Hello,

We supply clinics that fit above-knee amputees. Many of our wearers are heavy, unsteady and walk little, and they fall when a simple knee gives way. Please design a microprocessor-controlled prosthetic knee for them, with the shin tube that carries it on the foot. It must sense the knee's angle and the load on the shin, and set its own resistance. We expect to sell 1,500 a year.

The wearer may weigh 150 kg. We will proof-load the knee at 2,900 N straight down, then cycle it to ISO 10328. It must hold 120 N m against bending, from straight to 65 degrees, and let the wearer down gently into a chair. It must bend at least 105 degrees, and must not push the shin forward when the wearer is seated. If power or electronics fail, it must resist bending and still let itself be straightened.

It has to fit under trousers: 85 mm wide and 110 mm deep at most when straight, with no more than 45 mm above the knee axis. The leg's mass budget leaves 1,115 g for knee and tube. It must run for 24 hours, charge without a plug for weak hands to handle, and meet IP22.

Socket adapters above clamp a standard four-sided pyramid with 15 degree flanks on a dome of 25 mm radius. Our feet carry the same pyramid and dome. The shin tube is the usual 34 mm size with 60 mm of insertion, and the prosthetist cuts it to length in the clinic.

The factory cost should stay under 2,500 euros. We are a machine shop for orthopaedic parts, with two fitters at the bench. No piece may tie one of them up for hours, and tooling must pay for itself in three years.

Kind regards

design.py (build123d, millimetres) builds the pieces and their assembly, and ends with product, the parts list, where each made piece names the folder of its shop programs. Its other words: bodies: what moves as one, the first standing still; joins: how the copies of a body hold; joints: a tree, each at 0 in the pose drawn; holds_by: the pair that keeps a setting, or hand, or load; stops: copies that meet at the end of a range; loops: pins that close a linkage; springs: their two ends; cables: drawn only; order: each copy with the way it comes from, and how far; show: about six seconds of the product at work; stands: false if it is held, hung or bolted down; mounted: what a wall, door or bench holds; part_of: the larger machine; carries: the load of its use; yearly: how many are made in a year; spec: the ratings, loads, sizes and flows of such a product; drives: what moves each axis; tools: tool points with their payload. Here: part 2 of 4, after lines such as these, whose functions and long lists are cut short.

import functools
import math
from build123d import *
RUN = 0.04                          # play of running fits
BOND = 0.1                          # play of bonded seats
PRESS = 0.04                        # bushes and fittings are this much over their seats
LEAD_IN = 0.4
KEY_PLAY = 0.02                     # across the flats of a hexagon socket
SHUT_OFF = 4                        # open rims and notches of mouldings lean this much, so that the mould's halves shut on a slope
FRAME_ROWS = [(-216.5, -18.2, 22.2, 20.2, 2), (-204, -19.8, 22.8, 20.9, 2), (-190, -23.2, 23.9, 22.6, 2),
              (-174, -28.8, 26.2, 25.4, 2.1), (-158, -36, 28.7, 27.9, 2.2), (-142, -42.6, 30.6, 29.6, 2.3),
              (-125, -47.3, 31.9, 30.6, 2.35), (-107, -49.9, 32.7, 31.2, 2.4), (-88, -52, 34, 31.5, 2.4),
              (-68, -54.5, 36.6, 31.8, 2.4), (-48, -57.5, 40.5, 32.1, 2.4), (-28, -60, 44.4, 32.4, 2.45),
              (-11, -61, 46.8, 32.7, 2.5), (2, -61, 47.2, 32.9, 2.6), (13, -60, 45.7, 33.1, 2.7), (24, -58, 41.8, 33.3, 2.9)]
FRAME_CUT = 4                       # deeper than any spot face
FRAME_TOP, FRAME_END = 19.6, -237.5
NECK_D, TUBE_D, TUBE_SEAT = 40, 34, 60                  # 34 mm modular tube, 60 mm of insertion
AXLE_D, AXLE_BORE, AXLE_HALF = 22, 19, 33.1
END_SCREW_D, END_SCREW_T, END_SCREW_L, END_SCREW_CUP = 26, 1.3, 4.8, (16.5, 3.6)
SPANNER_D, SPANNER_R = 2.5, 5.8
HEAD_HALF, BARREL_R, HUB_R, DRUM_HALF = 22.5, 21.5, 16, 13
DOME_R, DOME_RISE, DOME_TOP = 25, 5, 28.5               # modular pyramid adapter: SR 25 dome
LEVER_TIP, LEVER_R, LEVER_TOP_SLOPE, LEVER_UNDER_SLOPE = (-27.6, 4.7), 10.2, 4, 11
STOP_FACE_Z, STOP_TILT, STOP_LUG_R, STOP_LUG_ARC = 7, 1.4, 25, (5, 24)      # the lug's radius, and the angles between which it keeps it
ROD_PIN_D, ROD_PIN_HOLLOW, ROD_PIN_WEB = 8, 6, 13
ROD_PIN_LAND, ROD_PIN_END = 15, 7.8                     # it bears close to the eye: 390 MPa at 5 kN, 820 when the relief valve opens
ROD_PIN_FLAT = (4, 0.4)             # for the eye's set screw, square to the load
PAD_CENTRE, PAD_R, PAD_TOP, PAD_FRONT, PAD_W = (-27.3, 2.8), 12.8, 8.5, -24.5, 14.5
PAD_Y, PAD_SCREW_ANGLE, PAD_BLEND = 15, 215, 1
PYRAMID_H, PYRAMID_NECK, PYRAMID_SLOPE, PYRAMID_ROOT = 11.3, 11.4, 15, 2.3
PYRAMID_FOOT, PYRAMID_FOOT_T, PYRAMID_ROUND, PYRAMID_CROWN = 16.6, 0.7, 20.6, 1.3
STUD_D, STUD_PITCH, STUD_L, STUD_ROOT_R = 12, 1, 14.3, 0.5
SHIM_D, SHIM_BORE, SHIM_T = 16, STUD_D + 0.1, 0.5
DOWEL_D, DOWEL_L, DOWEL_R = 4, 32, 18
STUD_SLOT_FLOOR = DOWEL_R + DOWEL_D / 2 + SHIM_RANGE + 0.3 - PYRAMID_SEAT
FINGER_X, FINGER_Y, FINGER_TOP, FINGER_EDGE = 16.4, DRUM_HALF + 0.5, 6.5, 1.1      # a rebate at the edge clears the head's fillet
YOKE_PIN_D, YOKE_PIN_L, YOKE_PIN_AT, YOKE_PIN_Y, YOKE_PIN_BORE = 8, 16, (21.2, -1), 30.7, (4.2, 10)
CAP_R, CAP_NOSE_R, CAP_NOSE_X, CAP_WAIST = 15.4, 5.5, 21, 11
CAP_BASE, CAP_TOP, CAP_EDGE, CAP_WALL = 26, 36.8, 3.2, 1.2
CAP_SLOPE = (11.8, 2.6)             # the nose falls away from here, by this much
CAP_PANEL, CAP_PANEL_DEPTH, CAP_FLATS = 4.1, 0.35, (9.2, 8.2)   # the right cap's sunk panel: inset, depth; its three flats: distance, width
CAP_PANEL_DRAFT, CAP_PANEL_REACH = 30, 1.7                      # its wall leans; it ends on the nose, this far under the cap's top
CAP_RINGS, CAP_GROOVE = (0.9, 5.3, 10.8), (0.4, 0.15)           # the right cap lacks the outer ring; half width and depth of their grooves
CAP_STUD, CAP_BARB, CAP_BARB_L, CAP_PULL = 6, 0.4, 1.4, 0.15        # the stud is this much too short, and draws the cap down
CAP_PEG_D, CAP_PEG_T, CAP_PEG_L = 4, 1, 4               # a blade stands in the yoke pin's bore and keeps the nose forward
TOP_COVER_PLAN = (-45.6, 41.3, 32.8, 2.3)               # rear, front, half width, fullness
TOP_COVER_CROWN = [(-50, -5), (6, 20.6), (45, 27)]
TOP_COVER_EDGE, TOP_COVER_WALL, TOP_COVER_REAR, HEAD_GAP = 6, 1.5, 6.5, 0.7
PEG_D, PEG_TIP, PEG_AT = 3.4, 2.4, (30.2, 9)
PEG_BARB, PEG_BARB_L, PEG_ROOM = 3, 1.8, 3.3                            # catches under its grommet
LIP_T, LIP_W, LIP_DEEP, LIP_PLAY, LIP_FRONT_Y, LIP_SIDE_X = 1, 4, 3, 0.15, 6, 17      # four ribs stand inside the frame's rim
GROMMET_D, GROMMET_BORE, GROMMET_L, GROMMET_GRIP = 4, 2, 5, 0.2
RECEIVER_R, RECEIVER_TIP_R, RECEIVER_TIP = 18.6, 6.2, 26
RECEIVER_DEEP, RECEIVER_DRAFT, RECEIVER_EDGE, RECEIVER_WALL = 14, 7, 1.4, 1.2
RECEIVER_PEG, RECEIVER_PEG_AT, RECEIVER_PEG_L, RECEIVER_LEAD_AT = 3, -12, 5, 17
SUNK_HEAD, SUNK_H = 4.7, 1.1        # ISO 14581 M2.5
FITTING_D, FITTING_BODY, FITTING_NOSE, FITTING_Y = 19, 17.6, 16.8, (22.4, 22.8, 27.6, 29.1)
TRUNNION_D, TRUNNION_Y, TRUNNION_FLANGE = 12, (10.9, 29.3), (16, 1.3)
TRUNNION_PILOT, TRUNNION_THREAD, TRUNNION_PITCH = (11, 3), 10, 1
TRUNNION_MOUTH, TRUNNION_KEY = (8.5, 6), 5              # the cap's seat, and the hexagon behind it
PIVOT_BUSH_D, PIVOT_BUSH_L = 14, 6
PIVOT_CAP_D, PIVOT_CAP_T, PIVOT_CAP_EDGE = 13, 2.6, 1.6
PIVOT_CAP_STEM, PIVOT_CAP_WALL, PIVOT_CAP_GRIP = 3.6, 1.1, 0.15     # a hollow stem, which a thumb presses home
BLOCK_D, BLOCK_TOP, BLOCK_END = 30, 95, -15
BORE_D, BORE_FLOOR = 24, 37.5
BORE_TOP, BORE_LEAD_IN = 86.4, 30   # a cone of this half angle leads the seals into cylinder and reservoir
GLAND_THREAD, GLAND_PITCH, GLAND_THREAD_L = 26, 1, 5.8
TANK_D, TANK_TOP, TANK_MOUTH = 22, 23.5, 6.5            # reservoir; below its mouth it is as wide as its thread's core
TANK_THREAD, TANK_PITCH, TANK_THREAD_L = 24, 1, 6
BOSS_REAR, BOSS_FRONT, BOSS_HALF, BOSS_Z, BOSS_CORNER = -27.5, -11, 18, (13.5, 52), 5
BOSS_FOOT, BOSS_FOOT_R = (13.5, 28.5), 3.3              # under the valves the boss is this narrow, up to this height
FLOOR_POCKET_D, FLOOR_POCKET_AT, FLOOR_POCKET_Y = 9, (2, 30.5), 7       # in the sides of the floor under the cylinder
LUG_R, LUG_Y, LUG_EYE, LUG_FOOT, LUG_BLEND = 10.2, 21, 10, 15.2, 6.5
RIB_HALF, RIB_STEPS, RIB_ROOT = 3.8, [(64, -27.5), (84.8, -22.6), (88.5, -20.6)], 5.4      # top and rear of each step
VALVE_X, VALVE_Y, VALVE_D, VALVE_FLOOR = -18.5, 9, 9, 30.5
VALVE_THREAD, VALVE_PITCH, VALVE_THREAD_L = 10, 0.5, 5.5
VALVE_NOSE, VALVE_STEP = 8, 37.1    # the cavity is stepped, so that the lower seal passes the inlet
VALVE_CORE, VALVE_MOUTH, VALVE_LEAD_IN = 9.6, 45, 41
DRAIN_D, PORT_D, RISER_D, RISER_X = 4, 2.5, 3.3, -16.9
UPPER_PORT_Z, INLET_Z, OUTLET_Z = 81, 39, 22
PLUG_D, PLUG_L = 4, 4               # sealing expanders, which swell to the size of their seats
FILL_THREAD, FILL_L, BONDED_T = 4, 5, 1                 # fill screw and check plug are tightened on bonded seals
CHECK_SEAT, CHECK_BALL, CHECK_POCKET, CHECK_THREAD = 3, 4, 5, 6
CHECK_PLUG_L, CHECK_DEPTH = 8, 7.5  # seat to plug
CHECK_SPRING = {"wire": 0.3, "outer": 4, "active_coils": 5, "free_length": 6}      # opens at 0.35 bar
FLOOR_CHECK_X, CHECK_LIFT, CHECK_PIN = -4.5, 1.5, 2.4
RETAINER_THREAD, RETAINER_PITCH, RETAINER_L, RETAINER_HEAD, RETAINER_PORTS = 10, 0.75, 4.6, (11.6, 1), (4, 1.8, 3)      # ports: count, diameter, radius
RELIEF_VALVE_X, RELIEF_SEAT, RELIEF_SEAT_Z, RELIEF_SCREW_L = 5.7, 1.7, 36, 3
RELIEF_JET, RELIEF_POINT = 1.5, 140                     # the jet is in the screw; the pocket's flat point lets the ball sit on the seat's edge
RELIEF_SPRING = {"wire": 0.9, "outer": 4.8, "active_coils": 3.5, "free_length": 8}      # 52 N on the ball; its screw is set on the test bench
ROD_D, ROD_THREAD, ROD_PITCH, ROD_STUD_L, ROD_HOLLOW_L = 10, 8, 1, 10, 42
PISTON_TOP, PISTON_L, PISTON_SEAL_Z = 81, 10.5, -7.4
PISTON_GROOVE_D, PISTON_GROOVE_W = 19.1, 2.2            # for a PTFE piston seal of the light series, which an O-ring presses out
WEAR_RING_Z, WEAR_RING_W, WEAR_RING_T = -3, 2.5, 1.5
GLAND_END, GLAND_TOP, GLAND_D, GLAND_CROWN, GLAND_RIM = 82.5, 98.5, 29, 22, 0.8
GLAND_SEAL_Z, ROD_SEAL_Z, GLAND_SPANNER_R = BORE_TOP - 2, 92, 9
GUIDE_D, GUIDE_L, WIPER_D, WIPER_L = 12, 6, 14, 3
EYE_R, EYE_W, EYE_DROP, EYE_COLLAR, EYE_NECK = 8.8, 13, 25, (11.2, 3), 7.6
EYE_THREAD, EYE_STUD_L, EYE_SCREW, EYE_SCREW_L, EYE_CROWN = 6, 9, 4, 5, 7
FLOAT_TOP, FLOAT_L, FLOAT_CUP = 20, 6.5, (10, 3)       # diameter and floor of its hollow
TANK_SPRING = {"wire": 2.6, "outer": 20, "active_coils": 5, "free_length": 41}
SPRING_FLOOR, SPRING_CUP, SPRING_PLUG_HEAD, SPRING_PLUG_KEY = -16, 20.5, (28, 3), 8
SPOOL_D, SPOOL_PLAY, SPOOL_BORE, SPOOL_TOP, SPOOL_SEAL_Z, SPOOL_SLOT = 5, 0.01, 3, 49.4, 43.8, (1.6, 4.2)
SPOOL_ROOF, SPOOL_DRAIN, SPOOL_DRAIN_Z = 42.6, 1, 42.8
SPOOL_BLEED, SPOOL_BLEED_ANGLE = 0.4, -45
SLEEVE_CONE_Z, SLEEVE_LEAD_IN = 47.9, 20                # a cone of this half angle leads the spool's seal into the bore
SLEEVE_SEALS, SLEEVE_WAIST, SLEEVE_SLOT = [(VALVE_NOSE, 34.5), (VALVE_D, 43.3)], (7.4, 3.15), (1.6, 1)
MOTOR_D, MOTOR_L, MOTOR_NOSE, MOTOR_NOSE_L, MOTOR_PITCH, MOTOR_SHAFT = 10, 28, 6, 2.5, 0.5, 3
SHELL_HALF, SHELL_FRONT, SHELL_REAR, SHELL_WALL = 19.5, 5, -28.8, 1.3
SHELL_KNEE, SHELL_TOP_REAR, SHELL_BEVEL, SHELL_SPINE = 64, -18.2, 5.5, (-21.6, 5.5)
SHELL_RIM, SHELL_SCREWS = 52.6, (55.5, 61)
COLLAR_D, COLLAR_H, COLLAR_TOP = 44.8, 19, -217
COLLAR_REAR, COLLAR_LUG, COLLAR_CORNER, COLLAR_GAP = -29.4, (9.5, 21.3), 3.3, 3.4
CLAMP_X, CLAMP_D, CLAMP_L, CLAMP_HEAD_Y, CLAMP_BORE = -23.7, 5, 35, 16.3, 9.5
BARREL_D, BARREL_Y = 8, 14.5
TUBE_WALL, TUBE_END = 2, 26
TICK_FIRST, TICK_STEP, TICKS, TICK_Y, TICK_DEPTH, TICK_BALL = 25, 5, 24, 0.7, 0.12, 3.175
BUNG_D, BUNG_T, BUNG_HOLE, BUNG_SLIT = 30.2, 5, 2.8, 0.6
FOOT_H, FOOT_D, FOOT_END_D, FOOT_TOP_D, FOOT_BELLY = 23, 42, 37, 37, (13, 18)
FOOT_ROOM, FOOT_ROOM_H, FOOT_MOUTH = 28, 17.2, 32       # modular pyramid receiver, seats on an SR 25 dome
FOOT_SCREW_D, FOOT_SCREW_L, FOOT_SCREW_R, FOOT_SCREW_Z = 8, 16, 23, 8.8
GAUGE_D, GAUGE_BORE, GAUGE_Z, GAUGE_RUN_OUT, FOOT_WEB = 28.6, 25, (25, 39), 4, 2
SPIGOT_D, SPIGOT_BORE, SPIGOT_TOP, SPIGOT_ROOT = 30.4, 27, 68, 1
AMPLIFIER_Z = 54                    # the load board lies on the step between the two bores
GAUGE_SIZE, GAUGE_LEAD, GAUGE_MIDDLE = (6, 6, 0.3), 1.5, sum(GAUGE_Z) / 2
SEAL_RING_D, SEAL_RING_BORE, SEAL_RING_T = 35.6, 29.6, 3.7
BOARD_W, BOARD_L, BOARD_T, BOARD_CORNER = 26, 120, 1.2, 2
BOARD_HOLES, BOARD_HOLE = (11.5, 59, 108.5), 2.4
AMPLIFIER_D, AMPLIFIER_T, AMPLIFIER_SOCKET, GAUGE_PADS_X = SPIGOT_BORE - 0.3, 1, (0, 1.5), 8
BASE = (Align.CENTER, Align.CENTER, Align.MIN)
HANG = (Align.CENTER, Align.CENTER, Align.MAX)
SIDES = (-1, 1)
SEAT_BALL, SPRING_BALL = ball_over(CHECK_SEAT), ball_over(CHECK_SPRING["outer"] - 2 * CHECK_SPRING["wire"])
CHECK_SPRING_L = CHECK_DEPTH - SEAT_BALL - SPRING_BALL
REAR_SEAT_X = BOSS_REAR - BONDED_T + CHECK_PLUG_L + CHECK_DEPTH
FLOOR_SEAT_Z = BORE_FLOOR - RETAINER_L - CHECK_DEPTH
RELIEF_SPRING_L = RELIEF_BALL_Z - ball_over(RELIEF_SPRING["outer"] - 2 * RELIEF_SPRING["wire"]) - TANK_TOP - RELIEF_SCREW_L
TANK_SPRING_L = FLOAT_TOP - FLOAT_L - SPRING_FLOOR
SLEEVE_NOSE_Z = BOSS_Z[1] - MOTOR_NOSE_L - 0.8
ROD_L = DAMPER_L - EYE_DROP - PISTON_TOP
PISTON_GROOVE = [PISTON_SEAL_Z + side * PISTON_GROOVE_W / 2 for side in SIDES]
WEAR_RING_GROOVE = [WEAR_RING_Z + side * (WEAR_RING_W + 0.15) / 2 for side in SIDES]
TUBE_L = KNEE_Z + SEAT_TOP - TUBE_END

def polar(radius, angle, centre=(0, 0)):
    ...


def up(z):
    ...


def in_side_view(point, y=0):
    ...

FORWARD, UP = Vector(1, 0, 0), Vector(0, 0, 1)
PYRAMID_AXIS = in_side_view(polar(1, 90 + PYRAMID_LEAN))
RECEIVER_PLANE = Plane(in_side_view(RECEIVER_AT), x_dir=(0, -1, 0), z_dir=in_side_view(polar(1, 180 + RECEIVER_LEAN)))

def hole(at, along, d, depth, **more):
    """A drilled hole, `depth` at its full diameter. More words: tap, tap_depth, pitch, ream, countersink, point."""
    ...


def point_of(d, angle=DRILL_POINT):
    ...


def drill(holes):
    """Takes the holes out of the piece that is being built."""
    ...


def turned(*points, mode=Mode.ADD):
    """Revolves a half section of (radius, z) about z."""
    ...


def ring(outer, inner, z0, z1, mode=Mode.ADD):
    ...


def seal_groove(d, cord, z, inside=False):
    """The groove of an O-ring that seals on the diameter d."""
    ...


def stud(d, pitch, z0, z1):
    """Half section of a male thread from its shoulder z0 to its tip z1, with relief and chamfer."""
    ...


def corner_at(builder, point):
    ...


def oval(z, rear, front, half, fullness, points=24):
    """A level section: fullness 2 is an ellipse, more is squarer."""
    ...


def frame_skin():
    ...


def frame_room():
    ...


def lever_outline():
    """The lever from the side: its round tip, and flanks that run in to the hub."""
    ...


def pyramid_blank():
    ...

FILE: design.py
def make_pyramid():
    root = (PYRAMID_NECK / 2, PYRAMID_FOOT_T)
    with BuildPart() as pyramid:
        add(pyramid_blank())
        for k in range(4):
            with BuildSketch(Plane.XZ.rotated((0, 0, 90 * k))) as flank:
                with Locations(Location(root, -PYRAMID_SLOPE)):
                    Rectangle(PYRAMID_ROUND, PYRAMID_ROUND, align=(Align.MIN, Align.MIN))
                fillet(corner_at(flank, root), PYRAMID_ROOT)
            extrude(amount=PYRAMID_ROUND, both=True, mode=Mode.SUBTRACT)
        with Locations((0, 0, STUD_SLOT_FLOOR)):
            Box(DOWEL_D + RUN, 2 * STUD_D, STUD_L, align=HANG, mode=Mode.SUBTRACT)
    return pyramid.part


def make_pyramid_shim():
    with BuildPart() as shim:
        ring(SHIM_D, SHIM_BORE, 0, SHIM_T)
    return shim.part


def pad_screw_seat(y=0):
    """Where a flexion stop's screw has its head: the axis points out of the pad."""
    out = Vector(polar(1, PAD_SCREW_ANGLE))
    reach = PAD_R + (Vector(PAD_CENTRE) - Vector(LEVER_TIP)).dot(out) - 0.35
    return Plane(in_side_view(polar(reach, PAD_SCREW_ANGLE, LEVER_TIP), y), z_dir=in_side_view(tuple(out)))


def make_flexion_stop():
    with BuildPart() as pad:
        with BuildSketch(Plane.XZ) as section:
            with Locations(PAD_CENTRE):
                Circle(PAD_R)
            with Locations((PAD_FRONT, PAD_TOP)):
                Rectangle(3 * PAD_R, 3 * PAD_R, align=(Align.MAX, Align.MAX), mode=Mode.INTERSECT)
            add(lever_outline(), mode=Mode.SUBTRACT)
            fillet(section.vertices().group_by(Axis.X)[-1], PAD_BLEND)
        extrude(amount=PAD_W / 2, both=True)
        with Locations(pad_screw_seat()):
            CounterSinkHole(1.35, SUNK_HEAD / 2, PAD_R / 2, 90)
    return pad.part


def rod_pin_blank():
    r, end, hollow = (ROD_PIN_D - RUN / 2) / 2, ROD_PIN_END / 2, ROD_PIN_HOLLOW / 2
    with BuildPart() as pin:
        turned((0, 0), (r, 0), (r, ROD_PIN_LAND), (end, ROD_PIN_LAND + 0.5), (end, HEAD_HALF - 0.2), (end - 0.2, HEAD_HALF), (hollow, HEAD_HALF),
               (hollow, ROD_PIN_WEB), (0, ROD_PIN_WEB - point_of(ROD_PIN_HOLLOW)))
        mirror(about=Plane.XY)
    return pin.part


def make_rod_pin():
    width, depth = ROD_PIN_FLAT
    with BuildPart() as pin:
        add(rod_pin_blank())
        with Locations((depth - ROD_PIN_D / 2, 0, 0)):
            Box(2 * depth, ROD_PIN_D, width, align=(Align.MAX, Align.CENTER, Align.CENTER), mode=Mode.SUBTRACT)
    return pin.part


# ---- Covers
def teardrop(inset, z):
    with BuildSketch(Plane.XY.offset(z)) as drop:
        Circle(CAP_R - inset)
        SlotCenterPoint((CAP_NOSE_X / 2, 0), (CAP_NOSE_X, 0), 2 * (CAP_NOSE_R - inset))
        fillet([corner_at(drop, (CAP_R - inset, side * (CAP_NOSE_R - inset))) for side in SIDES], CAP_WAIST + inset)
    return drop.sketch


def over_cap(top):
    """All that lies above a cap's face, from the side."""
    (flat, drop), tip = CAP_SLOPE, CAP_NOSE_X + CAP_NOSE_R + 1
    with BuildSketch(Plane.XZ) as air:
        with BuildLine():
            Polyline((tip, top - drop), (tip, top + 2), (-tip, top + 2), (-tip, top), (flat, top))
            TangentArc((flat, top), (tip, top - drop), tangent=(1, 0))
        make_face()
    return air.sketch


def cap_body(inset):
    top = CAP_TOP - inset
    with BuildPart() as body:
        loft([teardrop(inset - 0.15, CAP_BASE - 1), teardrop(inset + 0.12, top + 1)], ruled=True)
        extrude(over_cap(top), 2 * CAP_R, both=True, mode=Mode.SUBTRACT)
        crown = [e for e in body.edges() if e.bounding_box().min.Z > top - CAP_SLOPE[1] - 0.1 and (e.geom_type != GeomType.LINE or e.length < 2)]
        fillet(crown, CAP_EDGE - inset)
    return body.part


def cap_panel():
    distance, width = CAP_FLATS
    low, high, lean = CAP_TOP - CAP_PANEL_REACH, CAP_TOP + CAP_PANEL_DEPTH, math.tan(math.radians(CAP_PANEL_DRAFT))
    inset = lambda z: (CAP_TOP - CAP_PANEL_DEPTH - z) * lean
    with BuildPart() as panel:
        loft([teardrop(CAP_PANEL + inset(z), z) for z in (low, high)], ruled=True)
        with BuildSketch(Plane.XY.offset(low)):
            with PolarLocations(distance - inset(low), 3, start_angle=60):
                Rectangle(CAP_R / 2, width + 2 * inset(low), align=(Align.MIN, Align.CENTER))
        extrude(amount=high - low, taper=CAP_PANEL_DRAFT, mode=Mode.SUBTRACT)
        extrude(over_cap(CAP_TOP - CAP_PANEL_DEPTH), 2 * CAP_R, both=True, mode=Mode.INTERSECT)
    return panel.part


def cap_outside(rings, panel):
    floor, (width, depth) = CAP_TOP - CAP_PANEL_DEPTH * panel, CAP_GROOVE
    with BuildPart() as body:
        add(cap_body(0))
        if panel:
            add(cap_panel(), mode=Mode.SUBTRACT)
        for r in rings:
            turned((r - 1.5 * width, floor + depth), (r, floor - 2 * depth), (r + 1.5 * width, floor + depth), mode=Mode.SUBTRACT)
    return body.part


def cap_stud():
    """A hollow stud, whose barb snaps behind the axle screw's web."""
    seat, back, r = AXLE_HALF + END_SCREW_T, AXLE_HALF - END_SCREW_L + END_SCREW_CUP[1] + CAP_PULL, CAP_STUD / 2 - 0.05
    with BuildPart() as body:
        turned((r - 1.1, back - CAP_BARB_L), (r - 0.2, back - CAP_BARB_L), (CAP_STUD / 2 + CAP_BARB, back - CAP_BARB), (r, back), (r, seat), (r + 0.6, seat),
               (r + 0.65, CAP_TOP - CAP_WALL / 2), (r - 1.2, CAP_TOP - CAP_WALL / 2))
    return body.part

def cap_cheek():
    """The cheek under an axle cap, at its widest, in the cap's own axes."""
    with BuildPart() as cheek:
        extrude(Plane.XZ * Face(oval(0, *FRAME_ROWS[-2][1:])), 2 * CAP_R, both=True)
    return cheek.part


def cap_dowel_room(side):
    """The end of the yoke's dowel stands out of the cheek under the cap's nose."""
    with BuildPart() as room:
        with Locations((YOKE_PIN_AT[0], -side * YOKE_PIN_AT[1], YOKE_PIN_Y + 0.1)):
            Cylinder(YOKE_PIN_D / 2 + 0.1, FRAME_CUT, align=HANG)
    return room.part


def axle_cap(side, rings, panel):
    tip = YOKE_PIN_Y - CAP_PEG_L
    with BuildPart() as cap:
        add(cap_outside(rings, panel))
        add(cap_body(CAP_WALL), mode=Mode.SUBTRACT)
        add(cap_cheek(), mode=Mode.SUBTRACT)
        add(cap_dowel_room(side), mode=Mode.SUBTRACT)
        add(cap_stud())
        with BuildPart() as peg:
            with BuildSketch(Plane.XY.offset(tip)):
                with Locations((YOKE_PIN_AT[0], -side * YOKE_PIN_AT[1])):
                    SlotOverall(CAP_PEG_D - 0.1, CAP_PEG_T - 0.1, rotation=90)
            extrude(amount=CAP_TOP - tip, taper=-0.6)
            chamfer(peg.edges().group_by(Axis.Z)[0], LEAD_IN * 3 / 4)
            add(cap_body(CAP_WALL / 2), mode=Mode.INTERSECT)
    return cap.part


def make_axle_cap():
    return axle_cap(-1, CAP_RINGS[:-1], panel=True)


def make_left_axle_cap():
    return axle_cap(1, CAP_RINGS, panel=False)


def top_cover_body(inset):
    rear, front, half, fullness = TOP_COVER_PLAN
    crown = [(x, z - inset) for x, z in TOP_COVER_CROWN]
    with BuildPart() as body:
        extrude(Face(oval(-DOME_R, rear + inset, front - inset, half - inset, fullness)), 3 * DOME_R, dir=(0, 0, 1))
        with BuildSketch(Plane.XZ):
            with BuildLine():
                ThreePointArc(*crown)
                Polyline(crown[-1], (crown[-1][0], 3 * DOME_R), (crown[0][0], 3 * DOME_R), crown[0])
            make_face()
        extrude(amount=2 * half, both=True, mode=Mode.SUBTRACT)
        fillet(body.faces().filter_by(GeomType.CYLINDER)[0].edges(), TOP_COVER_EDGE - inset)
    return body.part


def top_cover_notch():
    """Room for the head's dome and stop lug, and all that lies behind the cover's two horns."""
    dome = PYRAMID_AXIS * DOME_RISE
    with BuildPart() as notch:
        with BuildSketch(Plane.XY.offset(FRAME_TOP)):
            with Locations((dome.X, 0)):
                Circle(math.sqrt(DOME_R ** 2 - (FRAME_TOP - dome.Z) ** 2) + HEAD_GAP)
            for x, half in ((math.sqrt(STOP_LUG_R ** 2 - (FRAME_TOP + TOP_COVER_WALL) ** 2) + HEAD_GAP, HEAD_HALF + HEAD_GAP), (TOP_COVER_REAR, 2 * DOME_R)):
                with Locations((x, 0)):
                    Rectangle(3 * DOME_R, 2 * half, align=(Align.MAX, Align.CENTER))
        extrude(amount=DOME_R)
    return notch.part


def top_cover_peg():
    neck, barb = PEG_TIP / 2, PEG_BARB / 2
    with BuildPart() as peg:
        turned((0, FRAME_TOP + TOP_COVER_EDGE - 0.8 - FINGER_TOP), (PEG_D / 2, FRAME_TOP + TOP_COVER_EDGE - 0.8 - FINGER_TOP), (barb + 0.05, 0), (neck, 0),
               (neck, -GROMMET_L), (barb, neck - barb - GROMMET_L), (GROMMET_BORE / 2 - 0.2, -GROMMET_L - PEG_BARB_L), (0, -GROMMET_L - PEG_BARB_L))
    return peg.part


def top_cover_lips():
    """Ribs that reach down inside the frame's rim, two in front and one at each side."""
    to_rim = lambda x, y, way: max(point.dot(way) for point, _ in frame_room().find_intersection_points(Axis((x, y, FRAME_TOP), way)))
    nose = to_rim(0, LIP_FRONT_Y + LIP_T / 2, FORWARD) - LIP_PLAY
    flank = to_rim(LIP_SIDE_X + LIP_T / 2, 0, Vector(0, 1, 0)) - LIP_PLAY
    with BuildPart() as lips:
        with BuildSketch(Plane.XY.offset(FRAME_TOP - LIP_DEEP)):
            for side in SIDES:
                with Locations((nose - LIP_W / 2, side * LIP_FRONT_Y), Location((LIP_SIDE_X, side * (flank - LIP_W / 2)), 90)):
                    Rectangle(LIP_W - 0.1, LIP_T - 0.1)
        extrude(amount=2 * TOP_COVER_EDGE, taper=-0.7)
        add(top_cover_body(TOP_COVER_WALL / 3), mode=Mode.INTERSECT)
    return lips.part


def make_top_cover():
    with BuildPart() as cover:
        add(top_cover_body(0))
        add(top_cover_body(TOP_COVER_WALL), mode=Mode.SUBTRACT)
        split(bisect_by=Plane.XY.offset(FRAME_TOP))
        add(top_cover_notch(), mode=Mode.SUBTRACT)
        add(top_cover_lips())
        with Locations(*[(PEG_AT[0], side * PEG_AT[1], FINGER_TOP) for side in SIDES]):
            add(top_cover_peg())
    return cover.part


def receiver_body(inset):
    flare = (RECEIVER_DEEP + inset) * math.tan(math.radians(RECEIVER_DRAFT)) - inset
    big, small = RECEIVER_R + flare, RECEIVER_TIP_R + flare
    touch = math.degrees(math.asin((big - small) / RECEIVER_TIP))
    tip = (0, RECEIVER_TIP)
    with BuildPart() as body:
        with BuildSketch(Plane.XY.offset(-RECEIVER_DEEP - inset)):
            with BuildLine():
                ThreePointArc(polar(big, 180 - touch), (0, -big), polar(big, touch))
                Line(polar(big, touch), polar(small, touch, tip))
                ThreePointArc(polar(small, touch, tip), polar(small, 90, tip), polar(small, 180 - touch, tip))
                Line(polar(small, 180 - touch, tip), polar(big, 180 - touch))
            make_face()
        extrude(amount=RECEIVER_DEEP, taper=RECEIVER_DRAFT)
        fillet(body.faces().sort_by(Axis.Z)[-1].edges(), max(RECEIVER_EDGE - inset, 0.5))
    return body.part


def receiver_calf():
    """The frame's skin in the receiver's own axes."""
    return Pos(0, 0, 0.03) * RECEIVER_PLANE.location.inverse() * frame_skin()


def receiver_boss():
    with BuildPart() as boss:
        with Locations((0, RECEIVER_TIP, -RECEIVER_WALL / 2)):
            Cone(SUNK_HEAD / 2 + 0.2, SUNK_HEAD / 2 + 0.5, RECEIVER_PEG_L, align=HANG)
    return boss.part


def receiver_peg():
    with BuildPart() as peg:
        with Locations((0, RECEIVER_PEG_AT, -RECEIVER_WALL / 2)):
            Cone(RECEIVER_PEG / 2 - 0.15, RECEIVER_PEG / 2, RECEIVER_PEG_L, align=HANG)
    return peg.part


def receiver_screw_hole():
    with BuildPart() as sunk:
        with Locations((0, RECEIVER_TIP, 0)):
            Cone(1.35, SUNK_HEAD / 2 + 0.1, SUNK_H, align=HANG)
            Cylinder(1.35, RECEIVER_PEG_L, align=HANG)
    return sunk.part


def make_charging_receiver():
    with BuildPart() as receiver:
        add(receiver_body(0))
        add(receiver_body(RECEIVER_WALL), mode=Mode.SUBTRACT)
        add(receiver_boss())
        add(receiver_calf(), mode=Mode.SUBTRACT)
        add(receiver_peg())
        add(receiver_screw_hole(), mode=Mode.SUBTRACT)
    return receiver.part


def shell_body(inset):
    """The hydraulic cover, drafted toward the rear; with an inset, the room in it, whose corners are rounded with half the wall."""
    rear, knee, top = SHELL_REAR + inset, SHELL_KNEE, BLOCK_TOP - inset
    low, front = SHELL_RIM - 1 - 2 * inset, SHELL_FRONT + inset
    run, rise = SHELL_TOP_REAR - SHELL_REAR, BLOCK_TOP - SHELL_KNEE
    radius = (run ** 2 + rise ** 2) / (2 * run) - inset
    with BuildPart() as body:
        with BuildSketch(Plane.YZ.offset(front)):
            with Locations((0, low)):
                Rectangle(2 * (SHELL_HALF - inset) + 0.5, top - low + 0.25, align=(Align.CENTER, Align.MIN))
        extrude(amount=rear - front, taper=0.7)
        with BuildSketch(Plane.XZ):
            with Locations((rear + radius, knee)):
                Circle(radius)
                Rectangle(2 * radius, radius, align=(Align.CENTER, Align.MAX))
        extrude(amount=2 * SHELL_HALF, both=True, mode=Mode.INTERSECT)
        sides = [e for e in body.edges() if abs(e.center().Y) > SHELL_HALF / 2 and e.bounding_box().max.X < SHELL_TOP_REAR + 3]
        chamfer(sides, SHELL_BEVEL - 0.6 * inset)
        if inset:
            behind = [e for e in body.edges() if e.center().X < front - 1 and e.center().Z > low + 1]
            fillet([e for e in behind if e.bounding_box().min.Z > top - 1 or e.bounding_box().size.Z > 1], inset / 2)
        with BuildPart() as spine:
            with BuildSketch(Plane.YZ.offset(SHELL_TOP_REAR + 3)):
                with Locations((0, top - 0.1)):
                    Rectangle(2 * (SHELL_SPINE[1] - inset), rise / 2, align=(Align.CENTER, Align.MAX))
            extrude(amount=SHELL_SPINE[0] + inset - SHELL_TOP_REAR - 3, taper=1)
            if inset:
                fillet(spine.edges() - spine.edges().group_by(Axis.X)[-1], inset / 2)
    return body.part


def shell_notch():
    """Room for the cylinder's top; its flanks open toward the front."""
    r = BLOCK_D / 2 + 0.2
    left, right = (polar(r, side * (90 + SHUT_OFF)) for side in SIDES[::-1])
    with BuildPart() as notch:
        with BuildSketch(Plane.XY.offset(BLOCK_TOP)):
            with BuildLine():
                ThreePointArc(left, (-r, 0), right)
                Polyline(right, polar(r, -SHUT_OFF, right), polar(r, SHUT_OFF, left), left)
            make_face()
        extrude(amount=SHELL_WALL + 0.5, both=True)
    return notch.part


def under_shell():
    """All that lies under the cover's lower rim, which rises toward the front"""
    rear = (SHELL_REAR, SHELL_RIM)
    front = polar(2 * BLOCK_D, SHUT_OFF, rear)
    with BuildPart() as under:
        with BuildSketch(Plane.XZ):
            Polygon((rear[0], 0), (front[0], 0), front, rear, align=None)
        extrude(amount=2 * BLOCK_D, both=True)
    return under.part


def make_hydraulic_cover():
    with BuildPart() as cover:
        add(shell_body(0))
        add(shell_body(SHELL_WALL), mode=Mode.SUBTRACT)
        add(shell_notch(), mode=Mode.SUBTRACT)
        add(under_shell(), mode=Mode.SUBTRACT)
        with Locations(*[Plane.YZ.offset(SHELL_REAR).location * Pos(0, z) for z in SHELL_SCREWS]):
            Cylinder(1.4, 2 * SHELL_WALL + 1, mode=Mode.SUBTRACT)
    return cover.part


# ---- Lower pivot; z of the fitting and the pin is the distance from the middle of the knee
def make_pivot_fitting():
    nose, body, flange, face = FITTING_Y
    seat, lip, r = nose + PIVOT_BUSH_L, TRUNNION_D / 2 + 0.2, (FITTING_BODY + PRESS) / 2
    with BuildPart() as fitting:
        turned((PIVOT_BUSH_D / 2 + 0.3, nose), (FITTING_NOSE / 2, nose), (r, body), (r, flange),
               (FITTING_D / 2, flange), (FITTING_D / 2, face - 0.7), (FITTING_D / 2 - 1.6, face), (lip, face),
               (lip, seat), (PIVOT_BUSH_D / 2, seat), (PIVOT_BUSH_D / 2, nose + 0.3))
    return fitting.part


TRUNNION_SHOULDER = LUG_Y - TRUNNION_PILOT[1]


def pivot_pin_blank():
    (tip, face), (mouth, depth), (flange, thick), r = TRUNNION_Y, TRUNNION_MOUTH, TRUNNION_FLANGE, (TRUNNION_D - RUN) / 2
    pilot, core = (TRUNNION_PILOT[0] - RUN / 2) / 2, TRUNNION_KEY / 2
    with BuildPart() as pin:
        turned((core, tip), *stud(TRUNNION_THREAD, TRUNNION_PITCH, TRUNNION_SHOULDER, tip)[::-1], (pilot - 0.2, TRUNNION_SHOULDER), (pilot, TRUNNION_SHOULDER + 0.2),
               (pilot, LUG_Y), (flange / 2, LUG_Y), (flange / 2, LUG_Y + thick), (r, LUG_Y + thick), (r, face - 2 * LEAD_IN), (r - LEAD_IN, face),
               (mouth / 2 + LEAD_IN, face), (mouth / 2, face - LEAD_IN), (mouth / 2, face - depth), (core, face - depth))
    return pin.part


def make_pivot_pin():
    with BuildPart() as pin:
        add(pivot_pin_blank())
        key_socket(TRUNNION_Y[1], TRUNNION_KEY + KEY_PLAY, TRUNNION_Y[1])
    return pin.part


def make_pivot_cap():
    r = (TRUNNION_MOUTH[0] + PIVOT_CAP_GRIP) / 2
    with BuildPart() as cap:
        Cone(PIVOT_CAP_D / 2, PIVOT_CAP_D / 2 - 0.1, PIVOT_CAP_T, align=BASE)
        fillet(cap.edges().group_by(Axis.Z)[-1], PIVOT_CAP_EDGE)
        turned((0, 0), (r, 0), (r, LEAD_IN - PIVOT_CAP_STEM), (r - LEAD_IN, -PIVOT_CAP_STEM), (0, -PIVOT_CAP_STEM))
        with Locations((0, 0, -PIVOT_CAP_STEM)):
            Cone(r - PIVOT_CAP_WALL, r - PIVOT_CAP_WALL - 0.1, PIVOT_CAP_STEM + 1, align=BASE, mode=Mode.SUBTRACT)
    return cap.part


# ---- Damper
def plugged(at, along, depth, d=PORT_D):
    """A cross drilling, with the seat of its expander."""
    return [hole(at, along, PLUG_D, PLUG_L + 0.1), hole(at, along, d, depth)]


# Mouth and direction of each drilling that a plug closes
PLUGS = {"riser top": ((RISER_X, 0, RIB_STEPS[2][0]), -UP), "riser foot": ((RISER_X, 0, BOSS_Z[0]), UP),
         "upper port": ((RIB_STEPS[1][1], 0, UPPER_PORT_Z), FORWARD), "extension inlet": ((VALVE_X + 0.5, BOSS_HALF, INLET_Z), Vector(0, -1, 0)),
         "flexion inlet": ((BOSS_REAR, -VALVE_Y, INLET_Z), FORWARD), "extension outlet": ((BOSS_REAR, VALVE_Y, OUTLET_Z), FORWARD)}
FILL_PORT, CHECK_PORT = (BOSS_REAR, -VALVE_Y, OUTLET_Z), (BOSS_REAR, 0, OUTLET_Z)       # the fill screw closes the flexion outlet
BLOCK_HOLES = [*(hole((VALVE_X, side * VALVE_Y, VALVE_FLOOR), -UP, DRAIN_D, VALVE_FLOOR - OUTLET_Z + 2) for side in SIDES),
               *plugged(*PLUGS["riser top"], 38, RISER_D), *plugged(*PLUGS["riser foot"], 38, RISER_D), *plugged(*PLUGS["upper port"], 12),
               *plugged(*PLUGS["extension inlet"], 18), *plugged(*PLUGS["flexion inlet"], 22), *plugged(*PLUGS["extension outlet"], 24),
               hole(FILL_PORT, FORWARD, 3.3, 9, tap=FILL_THREAD, tap_depth=FILL_L + 0.3), hole(FILL_PORT, FORWARD, PORT_D, 24),
               hole(CHECK_PORT, FORWARD, CHECK_POCKET, REAR_SEAT_X - point_of(CHECK_POCKET - CHECK_SEAT) - BOSS_REAR, tap=CHECK_THREAD, tap_depth=CHECK_PLUG_L + 0.5),
               hole(CHECK_PORT, FORWARD, CHECK_SEAT, 18),
               *(hole((BOSS_REAR, 0, z), FORWARD, 2.05, 6, tap=2.5, tap_depth=5) for z in SHELL_SCREWS)]
# Through the floor between cylinder and reservoir: the check valve's pocket and the relief valve's seat from above, their other ends from below
RETAINER_CORE = round(RETAINER_THREAD - RETAINER_PITCH, 1)
FLOOR_HOLES = [hole((FLOOR_CHECK_X, 0, BORE_FLOOR), -UP, RETAINER_CORE, BORE_FLOOR - FLOOR_SEAT_Z - point_of(RETAINER_CORE - CHECK_SEAT),
                    tap=RETAINER_THREAD, pitch=RETAINER_PITCH, tap_depth=RETAINER_L + 1.6),
               hole((FLOOR_CHECK_X, 0, TANK_TOP), UP, CHECK_SEAT, 3),
               hole((RELIEF_VALVE_X, 0, TANK_TOP), UP, CHECK_POCKET, RELIEF_SEAT_Z - point_of(CHECK_POCKET - RELIEF_SEAT, RELIEF_POINT) - TANK_TOP,
                    point=RELIEF_POINT, tap=CHECK_THREAD, tap_depth=RELIEF_SCREW_L + 2),
               hole((RELIEF_VALVE_X, 0, BORE_FLOOR), -UP, RELIEF_SEAT, 3)]


def block_section(boss=True):
    """The cylinder block along its axis: barrel and pivot lugs, and with the valve boss as it is extruded."""
    r = BLOCK_D / 2
    with BuildSketch() as section:
        Circle(r)
        Rectangle(2 * LUG_R, 2 * LUG_Y)
        fillet([v for v in section.vertices() if abs(v.Y) < r], LUG_BLEND)
        if boss:
            half = [(-LUG_R, LUG_Y), (BOSS_FRONT, BOSS_HALF), (BOSS_REAR + BOSS_CORNER, BOSS_HALF), (BOSS_REAR, BOSS_HALF - BOSS_CORNER)]
            Polygon(*half, *[(x, -y) for x, y in half[::-1]], align=None)
    return section.sketch


def rib_section(rear):
    with BuildSketch() as section:
        Circle(BLOCK_D / 2)
        Rectangle(-rear, 2 * RIB_HALF, align=(Align.MAX, Align.CENTER))
        fillet([corner_at(section, (-BLOCK_D / 2, side * RIB_HALF)) for side in SIDES], RIB_ROOT)
    return section.sketch


@functools.cache
def block_blank():
    """The cylinder block from outside."""
    low, high = BOSS_Z
    r, clear = BLOCK_D / 2, 2 * BLOCK_D
    with BuildPart() as block:
        extrude(up(BLOCK_END) * block_section(boss=False), low - BLOCK_END, dir=UP)
        extrude(up(low) * block_section(), high - low, dir=UP)
        for side in SIDES:
            with BuildSketch(Plane.XZ.offset(side * LUG_FOOT)):
                with Locations((BOSS_FRONT, BLOCK_END)):
                    Rectangle(clear, high - BLOCK_END, align=(Align.MIN, Align.MIN))
                Circle(LUG_EYE, mode=Mode.SUBTRACT)
            extrude(amount=side * r, mode=Mode.SUBTRACT)
            with BuildSketch(Plane.XZ.offset(side * BOSS_FOOT[0])):
                with Locations((BOSS_FRONT, BOSS_FOOT[1])):
                    RectangleRounded(clear, clear, BOSS_FOOT_R, align=(Align.MAX, Align.MAX))
            extrude(amount=side * r, mode=Mode.SUBTRACT)
        for top, rear in RIB_STEPS:
            extrude(up(high) * rib_section(rear), top - high, dir=UP)
            high = top
        with Locations((0, 0, high)):
            Cylinder(r, BLOCK_TOP - high, rotation=(0, 0, 180), align=BASE)
    return block.part


def lead_in(core, bore, angle):
    """Length of the cone from a thread's core to the bore behind it."""
    return (core - bore) / 2 / math.tan(math.radians(angle))


@functools.cache
def block_bored():
    """The cylinder block with all that lies along its axis, and the pivot pins' seats."""
    valve_top, (pilot, pilot_l) = BOSS_Z[1], TRUNNION_PILOT
    with BuildPart() as block:
        add(block_blank())
        thread, core = BLOCK_TOP - GLAND_THREAD_L - 0.4, GLAND_THREAD - GLAND_PITCH
        turned((0, BLOCK_TOP), (GLAND_THREAD / 2, BLOCK_TOP), (GLAND_THREAD / 2, thread), (core / 2, thread),
               (core / 2, BORE_TOP + lead_in(core, BORE_D, BORE_LEAD_IN)), (BORE_D / 2, BORE_TOP), (BORE_D / 2, BORE_FLOOR), (0, BORE_FLOOR), mode=Mode.SUBTRACT)
        thread, core = BLOCK_END + TANK_THREAD_L + 1.5, TANK_THREAD - TANK_PITCH
        turned((0, BLOCK_END), (TANK_THREAD / 2, BLOCK_END), (TANK_THREAD / 2, thread), (core / 2, thread),
               (core / 2, TANK_MOUTH - lead_in(core, TANK_D, BORE_LEAD_IN)), (TANK_D / 2, TANK_MOUTH), (TANK_D / 2, TANK_TOP), (0, TANK_TOP), mode=Mode.SUBTRACT)
        drill(FLOOR_HOLES)
        cone = lead_in(VALVE_CORE, VALVE_D, VALVE_LEAD_IN)
        with Locations(*[(VALVE_X, side * VALVE_Y, valve_top) for side in SIDES]):
            Cylinder(VALVE_THREAD / 2, VALVE_THREAD_L, align=HANG, mode=Mode.SUBTRACT)
            Cylinder(VALVE_CORE / 2, valve_top - VALVE_MOUTH - cone, align=HANG, mode=Mode.SUBTRACT)
            Cylinder(VALVE_NOSE / 2, valve_top - VALVE_FLOOR, align=HANG, mode=Mode.SUBTRACT)
            with Locations((0, 0, VALVE_MOUTH - valve_top)):
                Cone(VALVE_D / 2, VALVE_CORE / 2, cone, align=BASE, mode=Mode.SUBTRACT)
        drill([hole((VALVE_X, side * VALVE_Y, valve_top - 2), -UP, VALVE_D, valve_top - 2 - VALVE_STEP) for side in SIDES])
        for side in SIDES:
            with Locations(Plane((0, side * LUG_Y, 0), z_dir=(0, -side, 0))):
                Cylinder(TRUNNION_THREAD / 2, LUG_Y, align=BASE, mode=Mode.SUBTRACT)
                Cylinder(pilot / 2, pilot_l + LEAD_IN, align=BASE, mode=Mode.SUBTRACT)
                Cone(pilot / 2 + LEAD_IN, pilot / 2, LEAD_IN, align=BASE, mode=Mode.SUBTRACT)
            with Locations(Plane(in_side_view(FLOOR_POCKET_AT, side * FLOOR_POCKET_Y), z_dir=(0, side, 0))):
                Cylinder(FLOOR_POCKET_D / 2, LUG_Y, align=BASE, mode=Mode.SUBTRACT)
    return block.part


def make_cylinder_block():
    with BuildPart() as block:
        add(block_bored())
        drill(BLOCK_HOLES)
    return block.part


RETAINER_HOLES = [hole((*polar(RETAINER_PORTS[2], 360 * k / RETAINER_PORTS[0]), RETAINER_HEAD[1]), -UP, RETAINER_PORTS[1], RETAINER_HEAD[1] + RETAINER_L + 0.3)
                  for k in range(RETAINER_PORTS[0])]
RETAINER_TIP = SEAT_BALL + CHECK_BALL / 2 + CHECK_LIFT - CHECK_DEPTH - RETAINER_L


def retainer_blank():
    head, height = RETAINER_HEAD
    with BuildPart() as retainer:
        turned((0, height), (head / 2, height), (head / 2, 0), *stud(RETAINER_THREAD, RETAINER_PITCH, 0, -RETAINER_L), (CHECK_PIN / 2, -RETAINER_L),
               (CHECK_PIN / 2, RETAINER_TIP + 0.3), (CHECK_PIN / 2 - 0.3, RETAINER_TIP), (0, RETAINER_TIP))
    return retainer.part


def make_check_retainer():
    """A pin spanner in its ports tightens it on the cylinder's floor."""
    with BuildPart() as retainer:
        add(retainer_blank())
        drill(RETAINER_HOLES)
    return retainer.part


GLAND_HOLES = [hole((side * GLAND_SPANNER_R, 0, GLAND_TOP), -UP, SPANNER_D, 2.5) for side in SIDES]


def gland_blank():
    r, bore = (BORE_D - RUN) / 2, ROD_D / 2 + 0.05
    with BuildPart() as gland:
        turned((GUIDE_D / 2, GLAND_END), (r - LEAD_IN, GLAND_END), (r, GLAND_END + LEAD_IN), (r, BLOCK_TOP - GLAND_THREAD_L),
               *stud(GLAND_THREAD, GLAND_PITCH, BLOCK_TOP, BLOCK_TOP - GLAND_THREAD_L)[::-1], (GLAND_D / 2, BLOCK_TOP),
               (GLAND_D / 2, BLOCK_TOP + GLAND_RIM), (GLAND_CROWN / 2, GLAND_TOP), (WIPER_D / 2, GLAND_TOP), (WIPER_D / 2, GLAND_TOP - WIPER_L),
               (bore, GLAND_TOP - WIPER_L), (bore, GLAND_END + GUIDE_L), (GUIDE_D / 2, GLAND_END + GUIDE_L))
        seal_groove(BORE_D, 1.5, GLAND_SEAL_Z)
        seal_groove(ROD_D, 1.5, ROD_SEAL_Z, inside=True)
    return gland.part


def make_gland():
    with BuildPart() as gland:
        add(gland_blank())
        drill(GLAND_HOLES)
    return gland.part


def make_piston():
    r = (BORE_D - 3 * RUN) / 2
    with BuildPart() as piston:
        turned((ROD_THREAD / 2, 0), (r - LEAD_IN, 0), (r, -LEAD_IN), (r, LEAD_IN - PISTON_L), (r - LEAD_IN, -PISTON_L), (ROD_THREAD / 2, -PISTON_L))
        ring(BORE_D, PISTON_GROOVE_D, *PISTON_GROOVE, Mode.SUBTRACT)
        ring(BORE_D, BORE_D - 2 * WEAR_RING_T - RUN, *WEAR_RING_GROOVE, Mode.SUBTRACT)
    return piston.part


def make_piston_rod():
    r = (ROD_D - RUN) / 2
    with BuildPart() as rod:
        turned((0, -ROD_STUD_L), *stud(ROD_THREAD, ROD_PITCH, 0, -ROD_STUD_L)[::-1], (r, 0), (r, ROD_L - 1), (r - 0.3, ROD_L), (0, ROD_L))
        drill([hole((0, 0, ROD_L), -UP, EYE_THREAD - 1, ROD_HOLLOW_L, tap=EYE_THREAD, tap_depth=EYE_STUD_L + 2)])
    return rod.part


EYE_HOLES = [hole((-EYE_R, 0, 0), FORWARD, 3.3, EYE_R - 1, tap=EYE_SCREW, tap_depth=EYE_R - 2.2)]


def rod_eye_blank():
    collar, height = EYE_COLLAR
    neck, crown = -math.sqrt(EYE_R ** 2 - (EYE_NECK / 2) ** 2), math.sqrt(EYE_R ** 2 - (EYE_CROWN / 2) ** 2)
    thread = stud(EYE_THREAD, 1, -EYE_DROP, -EYE_DROP - EYE_STUD_L)
    with BuildPart() as eye:
        with BuildSketch(Plane.XZ) as section:
            with BuildLine():
                ThreePointArc((EYE_CROWN / 2, crown), (EYE_R, 0), (EYE_NECK / 2, neck))
                Polyline((EYE_NECK / 2, neck), (EYE_NECK / 2, -EYE_DROP / 2 - 1), (collar / 2 - 0.7, height + 0.7 - EYE_DROP), (collar / 2, height - EYE_DROP),
                         (collar / 2, -EYE_DROP), *thread, (0, -EYE_DROP - EYE_STUD_L),
                         (0, crown), (EYE_CROWN / 2, crown))
            make_face()
            fillet(corner_at(section, (EYE_NECK / 2, neck)), 3)
            fillet([corner_at(section, point) for point in thread[:2]], STUD_ROOT_R)
        revolve(axis=Axis.Z)
    return eye.part


def make_rod_eye():
    with BuildPart() as eye:
        add(rod_eye_blank())
        Box(3 * EYE_R, EYE_W, 4 * EYE_DROP, mode=Mode.INTERSECT)
        Cylinder(ROD_PIN_D / 2, 2 * EYE_W, rotation=(90, 0, 0), mode=Mode.SUBTRACT)
        drill(EYE_HOLES)
    return eye.part


def make_reservoir_piston():
    r, pilot = (TANK_D - 0.15) / 2, TANK_SPRING["outer"] / 2 - TANK_SPRING["wire"] - 0.3
    cup, floor = FLOAT_CUP
    with BuildPart() as piston:
        turned((0, 0), (r - LEAD_IN, 0), (r, -LEAD_IN), (r, -FLOAT_L), (pilot, -FLOAT_L), (pilot, -FLOAT_L - 2), (cup / 2, -FLOAT_L - 2),
               (cup / 2, -floor), (0, -floor))
        seal_groove(TANK_D, 2, -FLOAT_L / 2)
    return piston.part

def spring_plug_blank():
    (head, height), cup, floor = SPRING_PLUG_HEAD, SPRING_CUP / 2, SPRING_FLOOR - BLOCK_END
    with BuildPart() as plug:
        turned((SPRING_PLUG_KEY / 2, -height), (head / 2 - LEAD_IN, -height), (head / 2, LEAD_IN - height), (head / 2, 0),
               *stud(TANK_THREAD, TANK_PITCH, 0, TANK_THREAD_L), (cup, TANK_THREAD_L), (cup, floor), (SPRING_PLUG_KEY / 2, floor))
    return plug.part


def make_spring_plug():
    with BuildPart() as plug:
        add(spring_plug_blank())
        with BuildSketch():
            RegularPolygon((SPRING_PLUG_KEY + KEY_PLAY) / 2, 6, major_radius=False)
        extrude(amount=-SPRING_PLUG_HEAD[1], mode=Mode.SUBTRACT)
    return plug.part


def coil_spring(spring, length):
    with BuildPart() as coil:
        ring(spring["outer"], spring["outer"] - 2 * spring["wire"], 0, length)
    return coil.part


def make_extension_spring():
    return coil_spring(TANK_SPRING, TANK_SPRING_L)


def make_check_spring():
    return coil_spring(CHECK_SPRING, CHECK_SPRING_L)


def make_relief_spring():
    return coil_spring(RELIEF_SPRING, RELIEF_SPRING_L)


# Two opposed ports in sleeve and spool balance the pressure; a quarter turn shuts them
VALVE_PORTS = [hole((-VALVE_D / 2, 0, INLET_Z), FORWARD, PORT_D, VALVE_D)]
# A drain under the spool's seal keeps the working pressure, and its friction, off the seal
SPOOL_HOLES = [*VALVE_PORTS, hole((0, -SPOOL_D / 2, SPOOL_DRAIN_Z), (0, 1, 0), SPOOL_DRAIN, SPOOL_D / 2),
               hole((*polar(SPOOL_D / 2, SPOOL_BLEED_ANGLE), INLET_Z), (*polar(-1, SPOOL_BLEED_ANGLE), 0), SPOOL_BLEED, SPOOL_D / 4)]
SLEEVE_CORE = MOTOR_NOSE - MOTOR_PITCH
SLEEVE_BORE_TOP = SLEEVE_CONE_Z - lead_in(SLEEVE_CORE, SPOOL_D, SLEEVE_LEAD_IN)


def valve_sleeve_blank():
    r, tip, top, thread = (VALVE_D - RUN) / 2, (VALVE_NOSE - RUN) / 2, BOSS_Z[1], VALVE_THREAD / 2
    bevel, core, nose = 0.7 * VALVE_PITCH, SLEEVE_CORE / 2, SLEEVE_NOSE_Z
    with BuildPart() as sleeve:
        turned((SPOOL_D / 2, VALVE_FLOOR), (tip - LEAD_IN, VALVE_FLOOR), (tip, VALVE_FLOOR + LEAD_IN), (tip, INLET_Z), (r, INLET_Z), (r, top - VALVE_THREAD_L + 1.2),
               (thread, top - VALVE_THREAD_L + 1.2 + bevel), (thread, top), (MOTOR_NOSE / 2, top), (MOTOR_NOSE / 2, nose), (core, nose),
               (core, SLEEVE_CONE_Z), (SPOOL_D / 2, SLEEVE_BORE_TOP))
        for d, z in SLEEVE_SEALS:
            seal_groove(d, 1, z)
        ring(VALVE_THREAD, SLEEVE_WAIST[0], INLET_Z - SLEEVE_WAIST[1] / 2, INLET_Z + SLEEVE_WAIST[1] / 2, Mode.SUBTRACT)
    return sleeve.part


def make_valve_sleeve():
    with BuildPart() as sleeve:
        add(valve_sleeve_blank())
        with Locations((0, 0, BOSS_Z[1])):
            Box(2 * VALVE_THREAD, *SLEEVE_SLOT, align=HANG, mode=Mode.SUBTRACT)
        drill(VALVE_PORTS)
    return sleeve.part


def valve_spool_blank():
    r, end, roof = (SPOOL_D - SPOOL_PLAY) / 2, VALVE_FLOOR + 0.1, SPOOL_ROOF
    with BuildPart() as spool:
        turned((SPOOL_BORE / 2, end), (r - 0.3, end), (r, end + 0.3), (r, SPOOL_TOP), (0, SPOOL_TOP), (0, roof + point_of(SPOOL_BORE)), (SPOOL_BORE / 2, roof))
        seal_groove(SPOOL_D, 1, SPOOL_SEAL_Z)
    return spool.part


def make_valve_spool():
    with BuildPart() as spool:
        add(valve_spool_blank())
        with Locations((0, 0, SPOOL_TOP)):
            Box(2 * SPOOL_D, *SPOOL_SLOT, align=HANG, mode=Mode.SUBTRACT)
        drill(SPOOL_HOLES)
    return spool.part


# ---- Collar and shin tube; the collar's origin is on the shin line, at the height of its screw
def collar_outline():
    r, (inner, outer) = COLLAR_D / 2, COLLAR_LUG
    touch = math.degrees(math.atan2(outer, COLLAR_REAR) - math.acos(r / math.hypot(COLLAR_REAR, outer)))
    with BuildSketch() as outline:
        Circle(r)
        for side in SIDES:
            lug = [(0, side * inner), polar(r, side * touch), (COLLAR_REAR, side * outer), (COLLAR_REAR, side * inner)]
            Polygon(*lug[::side], align=None)
        fillet([corner_at(outline, (x, side * y)) for x, y in ((COLLAR_REAR, outer), (COLLAR_REAR, inner), (-r, inner)) for side in SIDES], COLLAR_CORNER)
    return outline.sketch


def make_collar():
    with BuildPart() as collar:
        extrude(collar_outline(), COLLAR_H / 2, both=True)
        Cylinder((NECK_D + RUN) / 2, COLLAR_H, mode=Mode.SUBTRACT)
        chamfer(collar.edges().filter_by(Plane.XY), LEAD_IN)
        Box(COLLAR_D, COLLAR_GAP, COLLAR_H, align=(Align.MAX, Align.CENTER, Align.CENTER), mode=Mode.SUBTRACT)
        with Locations(*[(CLAMP_X, side * BARREL_Y) for side in SIDES]):
            Cylinder(BARREL_D / 2, COLLAR_H, mode=Mode.SUBTRACT)
        with Locations(Plane((CLAMP_X, CLAMP_HEAD_Y - 0.3, 0), z_dir=(0, 1, 0))):
            Cylinder(CLAMP_BORE / 2, COLLAR_D, align=BASE, mode=Mode.SUBTRACT)
            Cylinder(CLAMP_D / 2 + 0.25, COLLAR_D, align=HANG, mode=Mode.SUBTRACT)
    return collar.part


def barrel_blank():
    with BuildPart() as barrel:
        Cylinder((BARREL_D - 0.1) / 2, COLLAR_H - 0.6)
        chamfer(barrel.edges().filter_by(GeomType.CIRCLE), LEAD_IN)
    return barrel.part


BARREL_NUT_HOLES = [hole((0, BARREL_D / 2, 0), (0, -1, 0), 4.2, BARREL_D + 3, tap=CLAMP_D, tap_depth=BARREL_D + 1.7)]
BARREL_SEAT_HOLES = [hole((0, BARREL_D / 2, 0), (0, -1, 0), CLAMP_D + 0.3, BARREL_D + 1)]


def make_barrel_nut():
    with BuildPart() as nut:
        add(barrel_blank())
        drill(BARREL_NUT_HOLES)
    return nut.part


def make_barrel_seat():
    with BuildPart() as seat:
        add(barrel_blank())
        with Locations((0, CLAMP_HEAD_Y - BARREL_Y, 0)):
            Box(BARREL_D, BARREL_D, CLAMP_BORE, align=(Align.CENTER, Align.MIN, Align.CENTER), mode=Mode.SUBTRACT)
        drill(BARREL_SEAT_HOLES)
    return seat.part


def shin_tube_blank():
    r, bore, seat = TUBE_D / 2, TUBE_D / 2 - TUBE_WALL, SPIGOT_TOP - TUBE_END
    with BuildPart() as tube:
        turned(((SPIGOT_D + BOND) / 2, 0), (r, 0), (r, TUBE_L - LEAD_IN), (r - LEAD_IN, TUBE_L), (bore + LEAD_IN / 2, TUBE_L),
               (bore, TUBE_L - LEAD_IN), (bore, seat), ((SPIGOT_D + BOND) / 2, seat))
    return tube.part


TICK_W = 2 * math.sqrt(TICK_DEPTH * (TICK_BALL - TICK_DEPTH))
TICK_MARKS = [(TICK_Y * SIDES[k % 2], TICK_FIRST + k * TICK_STEP + TICK_W / 2) for k in range(TICKS)]       # y and z where each bar starts
TICK_L = TICK_STEP - TICK_W


def make_shin_tube():
    with BuildPart() as bar:
        with BuildSketch(Plane.XZ):
            with Locations((0, TICK_L / 2)):
                SlotCenterToCenter(TICK_L, TICK_BALL, rotation=90)
            split(bisect_by=Plane.YZ)
        revolve(axis=Axis.Z)
    with BuildPart() as tube:
        add(shin_tube_blank())
        with Locations(*[((TUBE_D + TICK_BALL) / 2 - TICK_DEPTH, y, z) for y, z in TICK_MARKS]):
            add(bar.part, mode=Mode.SUBTRACT)
    return tube.part


def make_tube_bung():
    with BuildPart() as bung:
        ring(BUNG_D, BUNG_HOLE, 0, BUNG_T)
        Box(BUNG_D, BUNG_SLIT, BUNG_T, align=(Align.MIN, Align.CENTER, Align.MIN), mode=Mode.SUBTRACT)
    return bung.part


def foot_screw_plane(k):
    """The outer end of one of the four screws that grip the foot's pyramid; z points out."""
    x, y = polar(1, 90 * k)
    out, down = polar(1, -PYRAMID_SLOPE)
    return Plane((FOOT_SCREW_R * x, FOOT_SCREW_R * y, FOOT_SCREW_Z), z_dir=(out * x, out * y, down))


FOOT_HOLES = [*(hole(p.offset(-2).origin, -p.z_dir, 6.8, 13, tap=FOOT_SCREW_D, tap_depth=11) for p in map(foot_screw_plane, range(4))),
              *(hole((0, side * GAUGE_D / 2, GAUGE_MIDDLE), (0, -side, 0), GAUGE_LEAD, 5) for side in SIDES)]


def foot_receiver_blank():
    (low, high), spigot, floor = GAUGE_Z, SPIGOT_D / 2, FOOT_ROOM_H + FOOT_WEB
    run_out = math.sqrt(GAUGE_RUN_OUT ** 2 - (GAUGE_RUN_OUT - spigot + GAUGE_D / 2) ** 2)
    with BuildPart() as foot:
        with BuildSketch(Plane.XZ) as section:
            Polygon((0, FOOT_ROOM_H), (FOOT_ROOM / 2, FOOT_ROOM_H), (FOOT_ROOM / 2, 1.5), (FOOT_MOUTH / 2, 0), (FOOT_END_D / 2 - 0.6, 0), (FOOT_END_D / 2, 0.6),
                    (FOOT_D / 2, FOOT_BELLY[0]), (FOOT_D / 2, FOOT_BELLY[1]), (FOOT_TOP_D / 2, FOOT_H), (spigot, FOOT_H),
                    (spigot, SPIGOT_TOP - LEAD_IN), (spigot - LEAD_IN, SPIGOT_TOP), (SPIGOT_BORE / 2, SPIGOT_TOP), (SPIGOT_BORE / 2, AMPLIFIER_Z),
                    (GAUGE_BORE / 2, AMPLIFIER_Z), (GAUGE_BORE / 2, floor), (0, floor),
                    align=None)
            fillet([corner_at(section, (FOOT_D / 2, z)) for z in FOOT_BELLY], 6)
            fillet(corner_at(section, (spigot, FOOT_H)), SPIGOT_ROOT)
            with Locations((GAUGE_D / 2 + GAUGE_RUN_OUT, GAUGE_MIDDLE)):
                SlotCenterToCenter(high - low - 2 * run_out, 2 * GAUGE_RUN_OUT, rotation=90, mode=Mode.SUBTRACT)
        revolve(axis=Axis.Z)
    return foot.part


def make_foot_receiver():
    with BuildPart() as foot:
        add(foot_receiver_blank())
        drill(FOOT_HOLES)
    return foot.part


def make_seal_ring():
    with BuildPart() as seal:
        ring(SEAL_RING_D, SEAL_RING_BORE, -SEAL_RING_T / 2, SEAL_RING_T / 2)
    return seal.part


# ---- Electronics
def make_main_board():
    with BuildPart() as board:
        with BuildSketch():
            RectangleRounded(BOARD_W, BOARD_L, BOARD_CORNER, align=(Align.CENTER, Align.MIN))
            with Locations(*[(0, y) for y in BOARD_HOLES]):
                Circle(BOARD_HOLE / 2, mode=Mode.SUBTRACT)
        extrude(amount=BOARD_T)
    return board.part


def make_load_board():
    with BuildPart() as board:
        Cylinder(AMPLIFIER_D / 2, AMPLIFIER_T, align=BASE)
    return board.part


def board_outline(grow, z):
    with BuildSketch(Plane.XY.offset(z)) as outline:
        with Locations((0, BOARD_L / 2)):
            RectangleRounded(BOARD_W + 2 * grow, BOARD_L + 2 * grow, BOARD_CORNER + grow)
    return outline.sketch
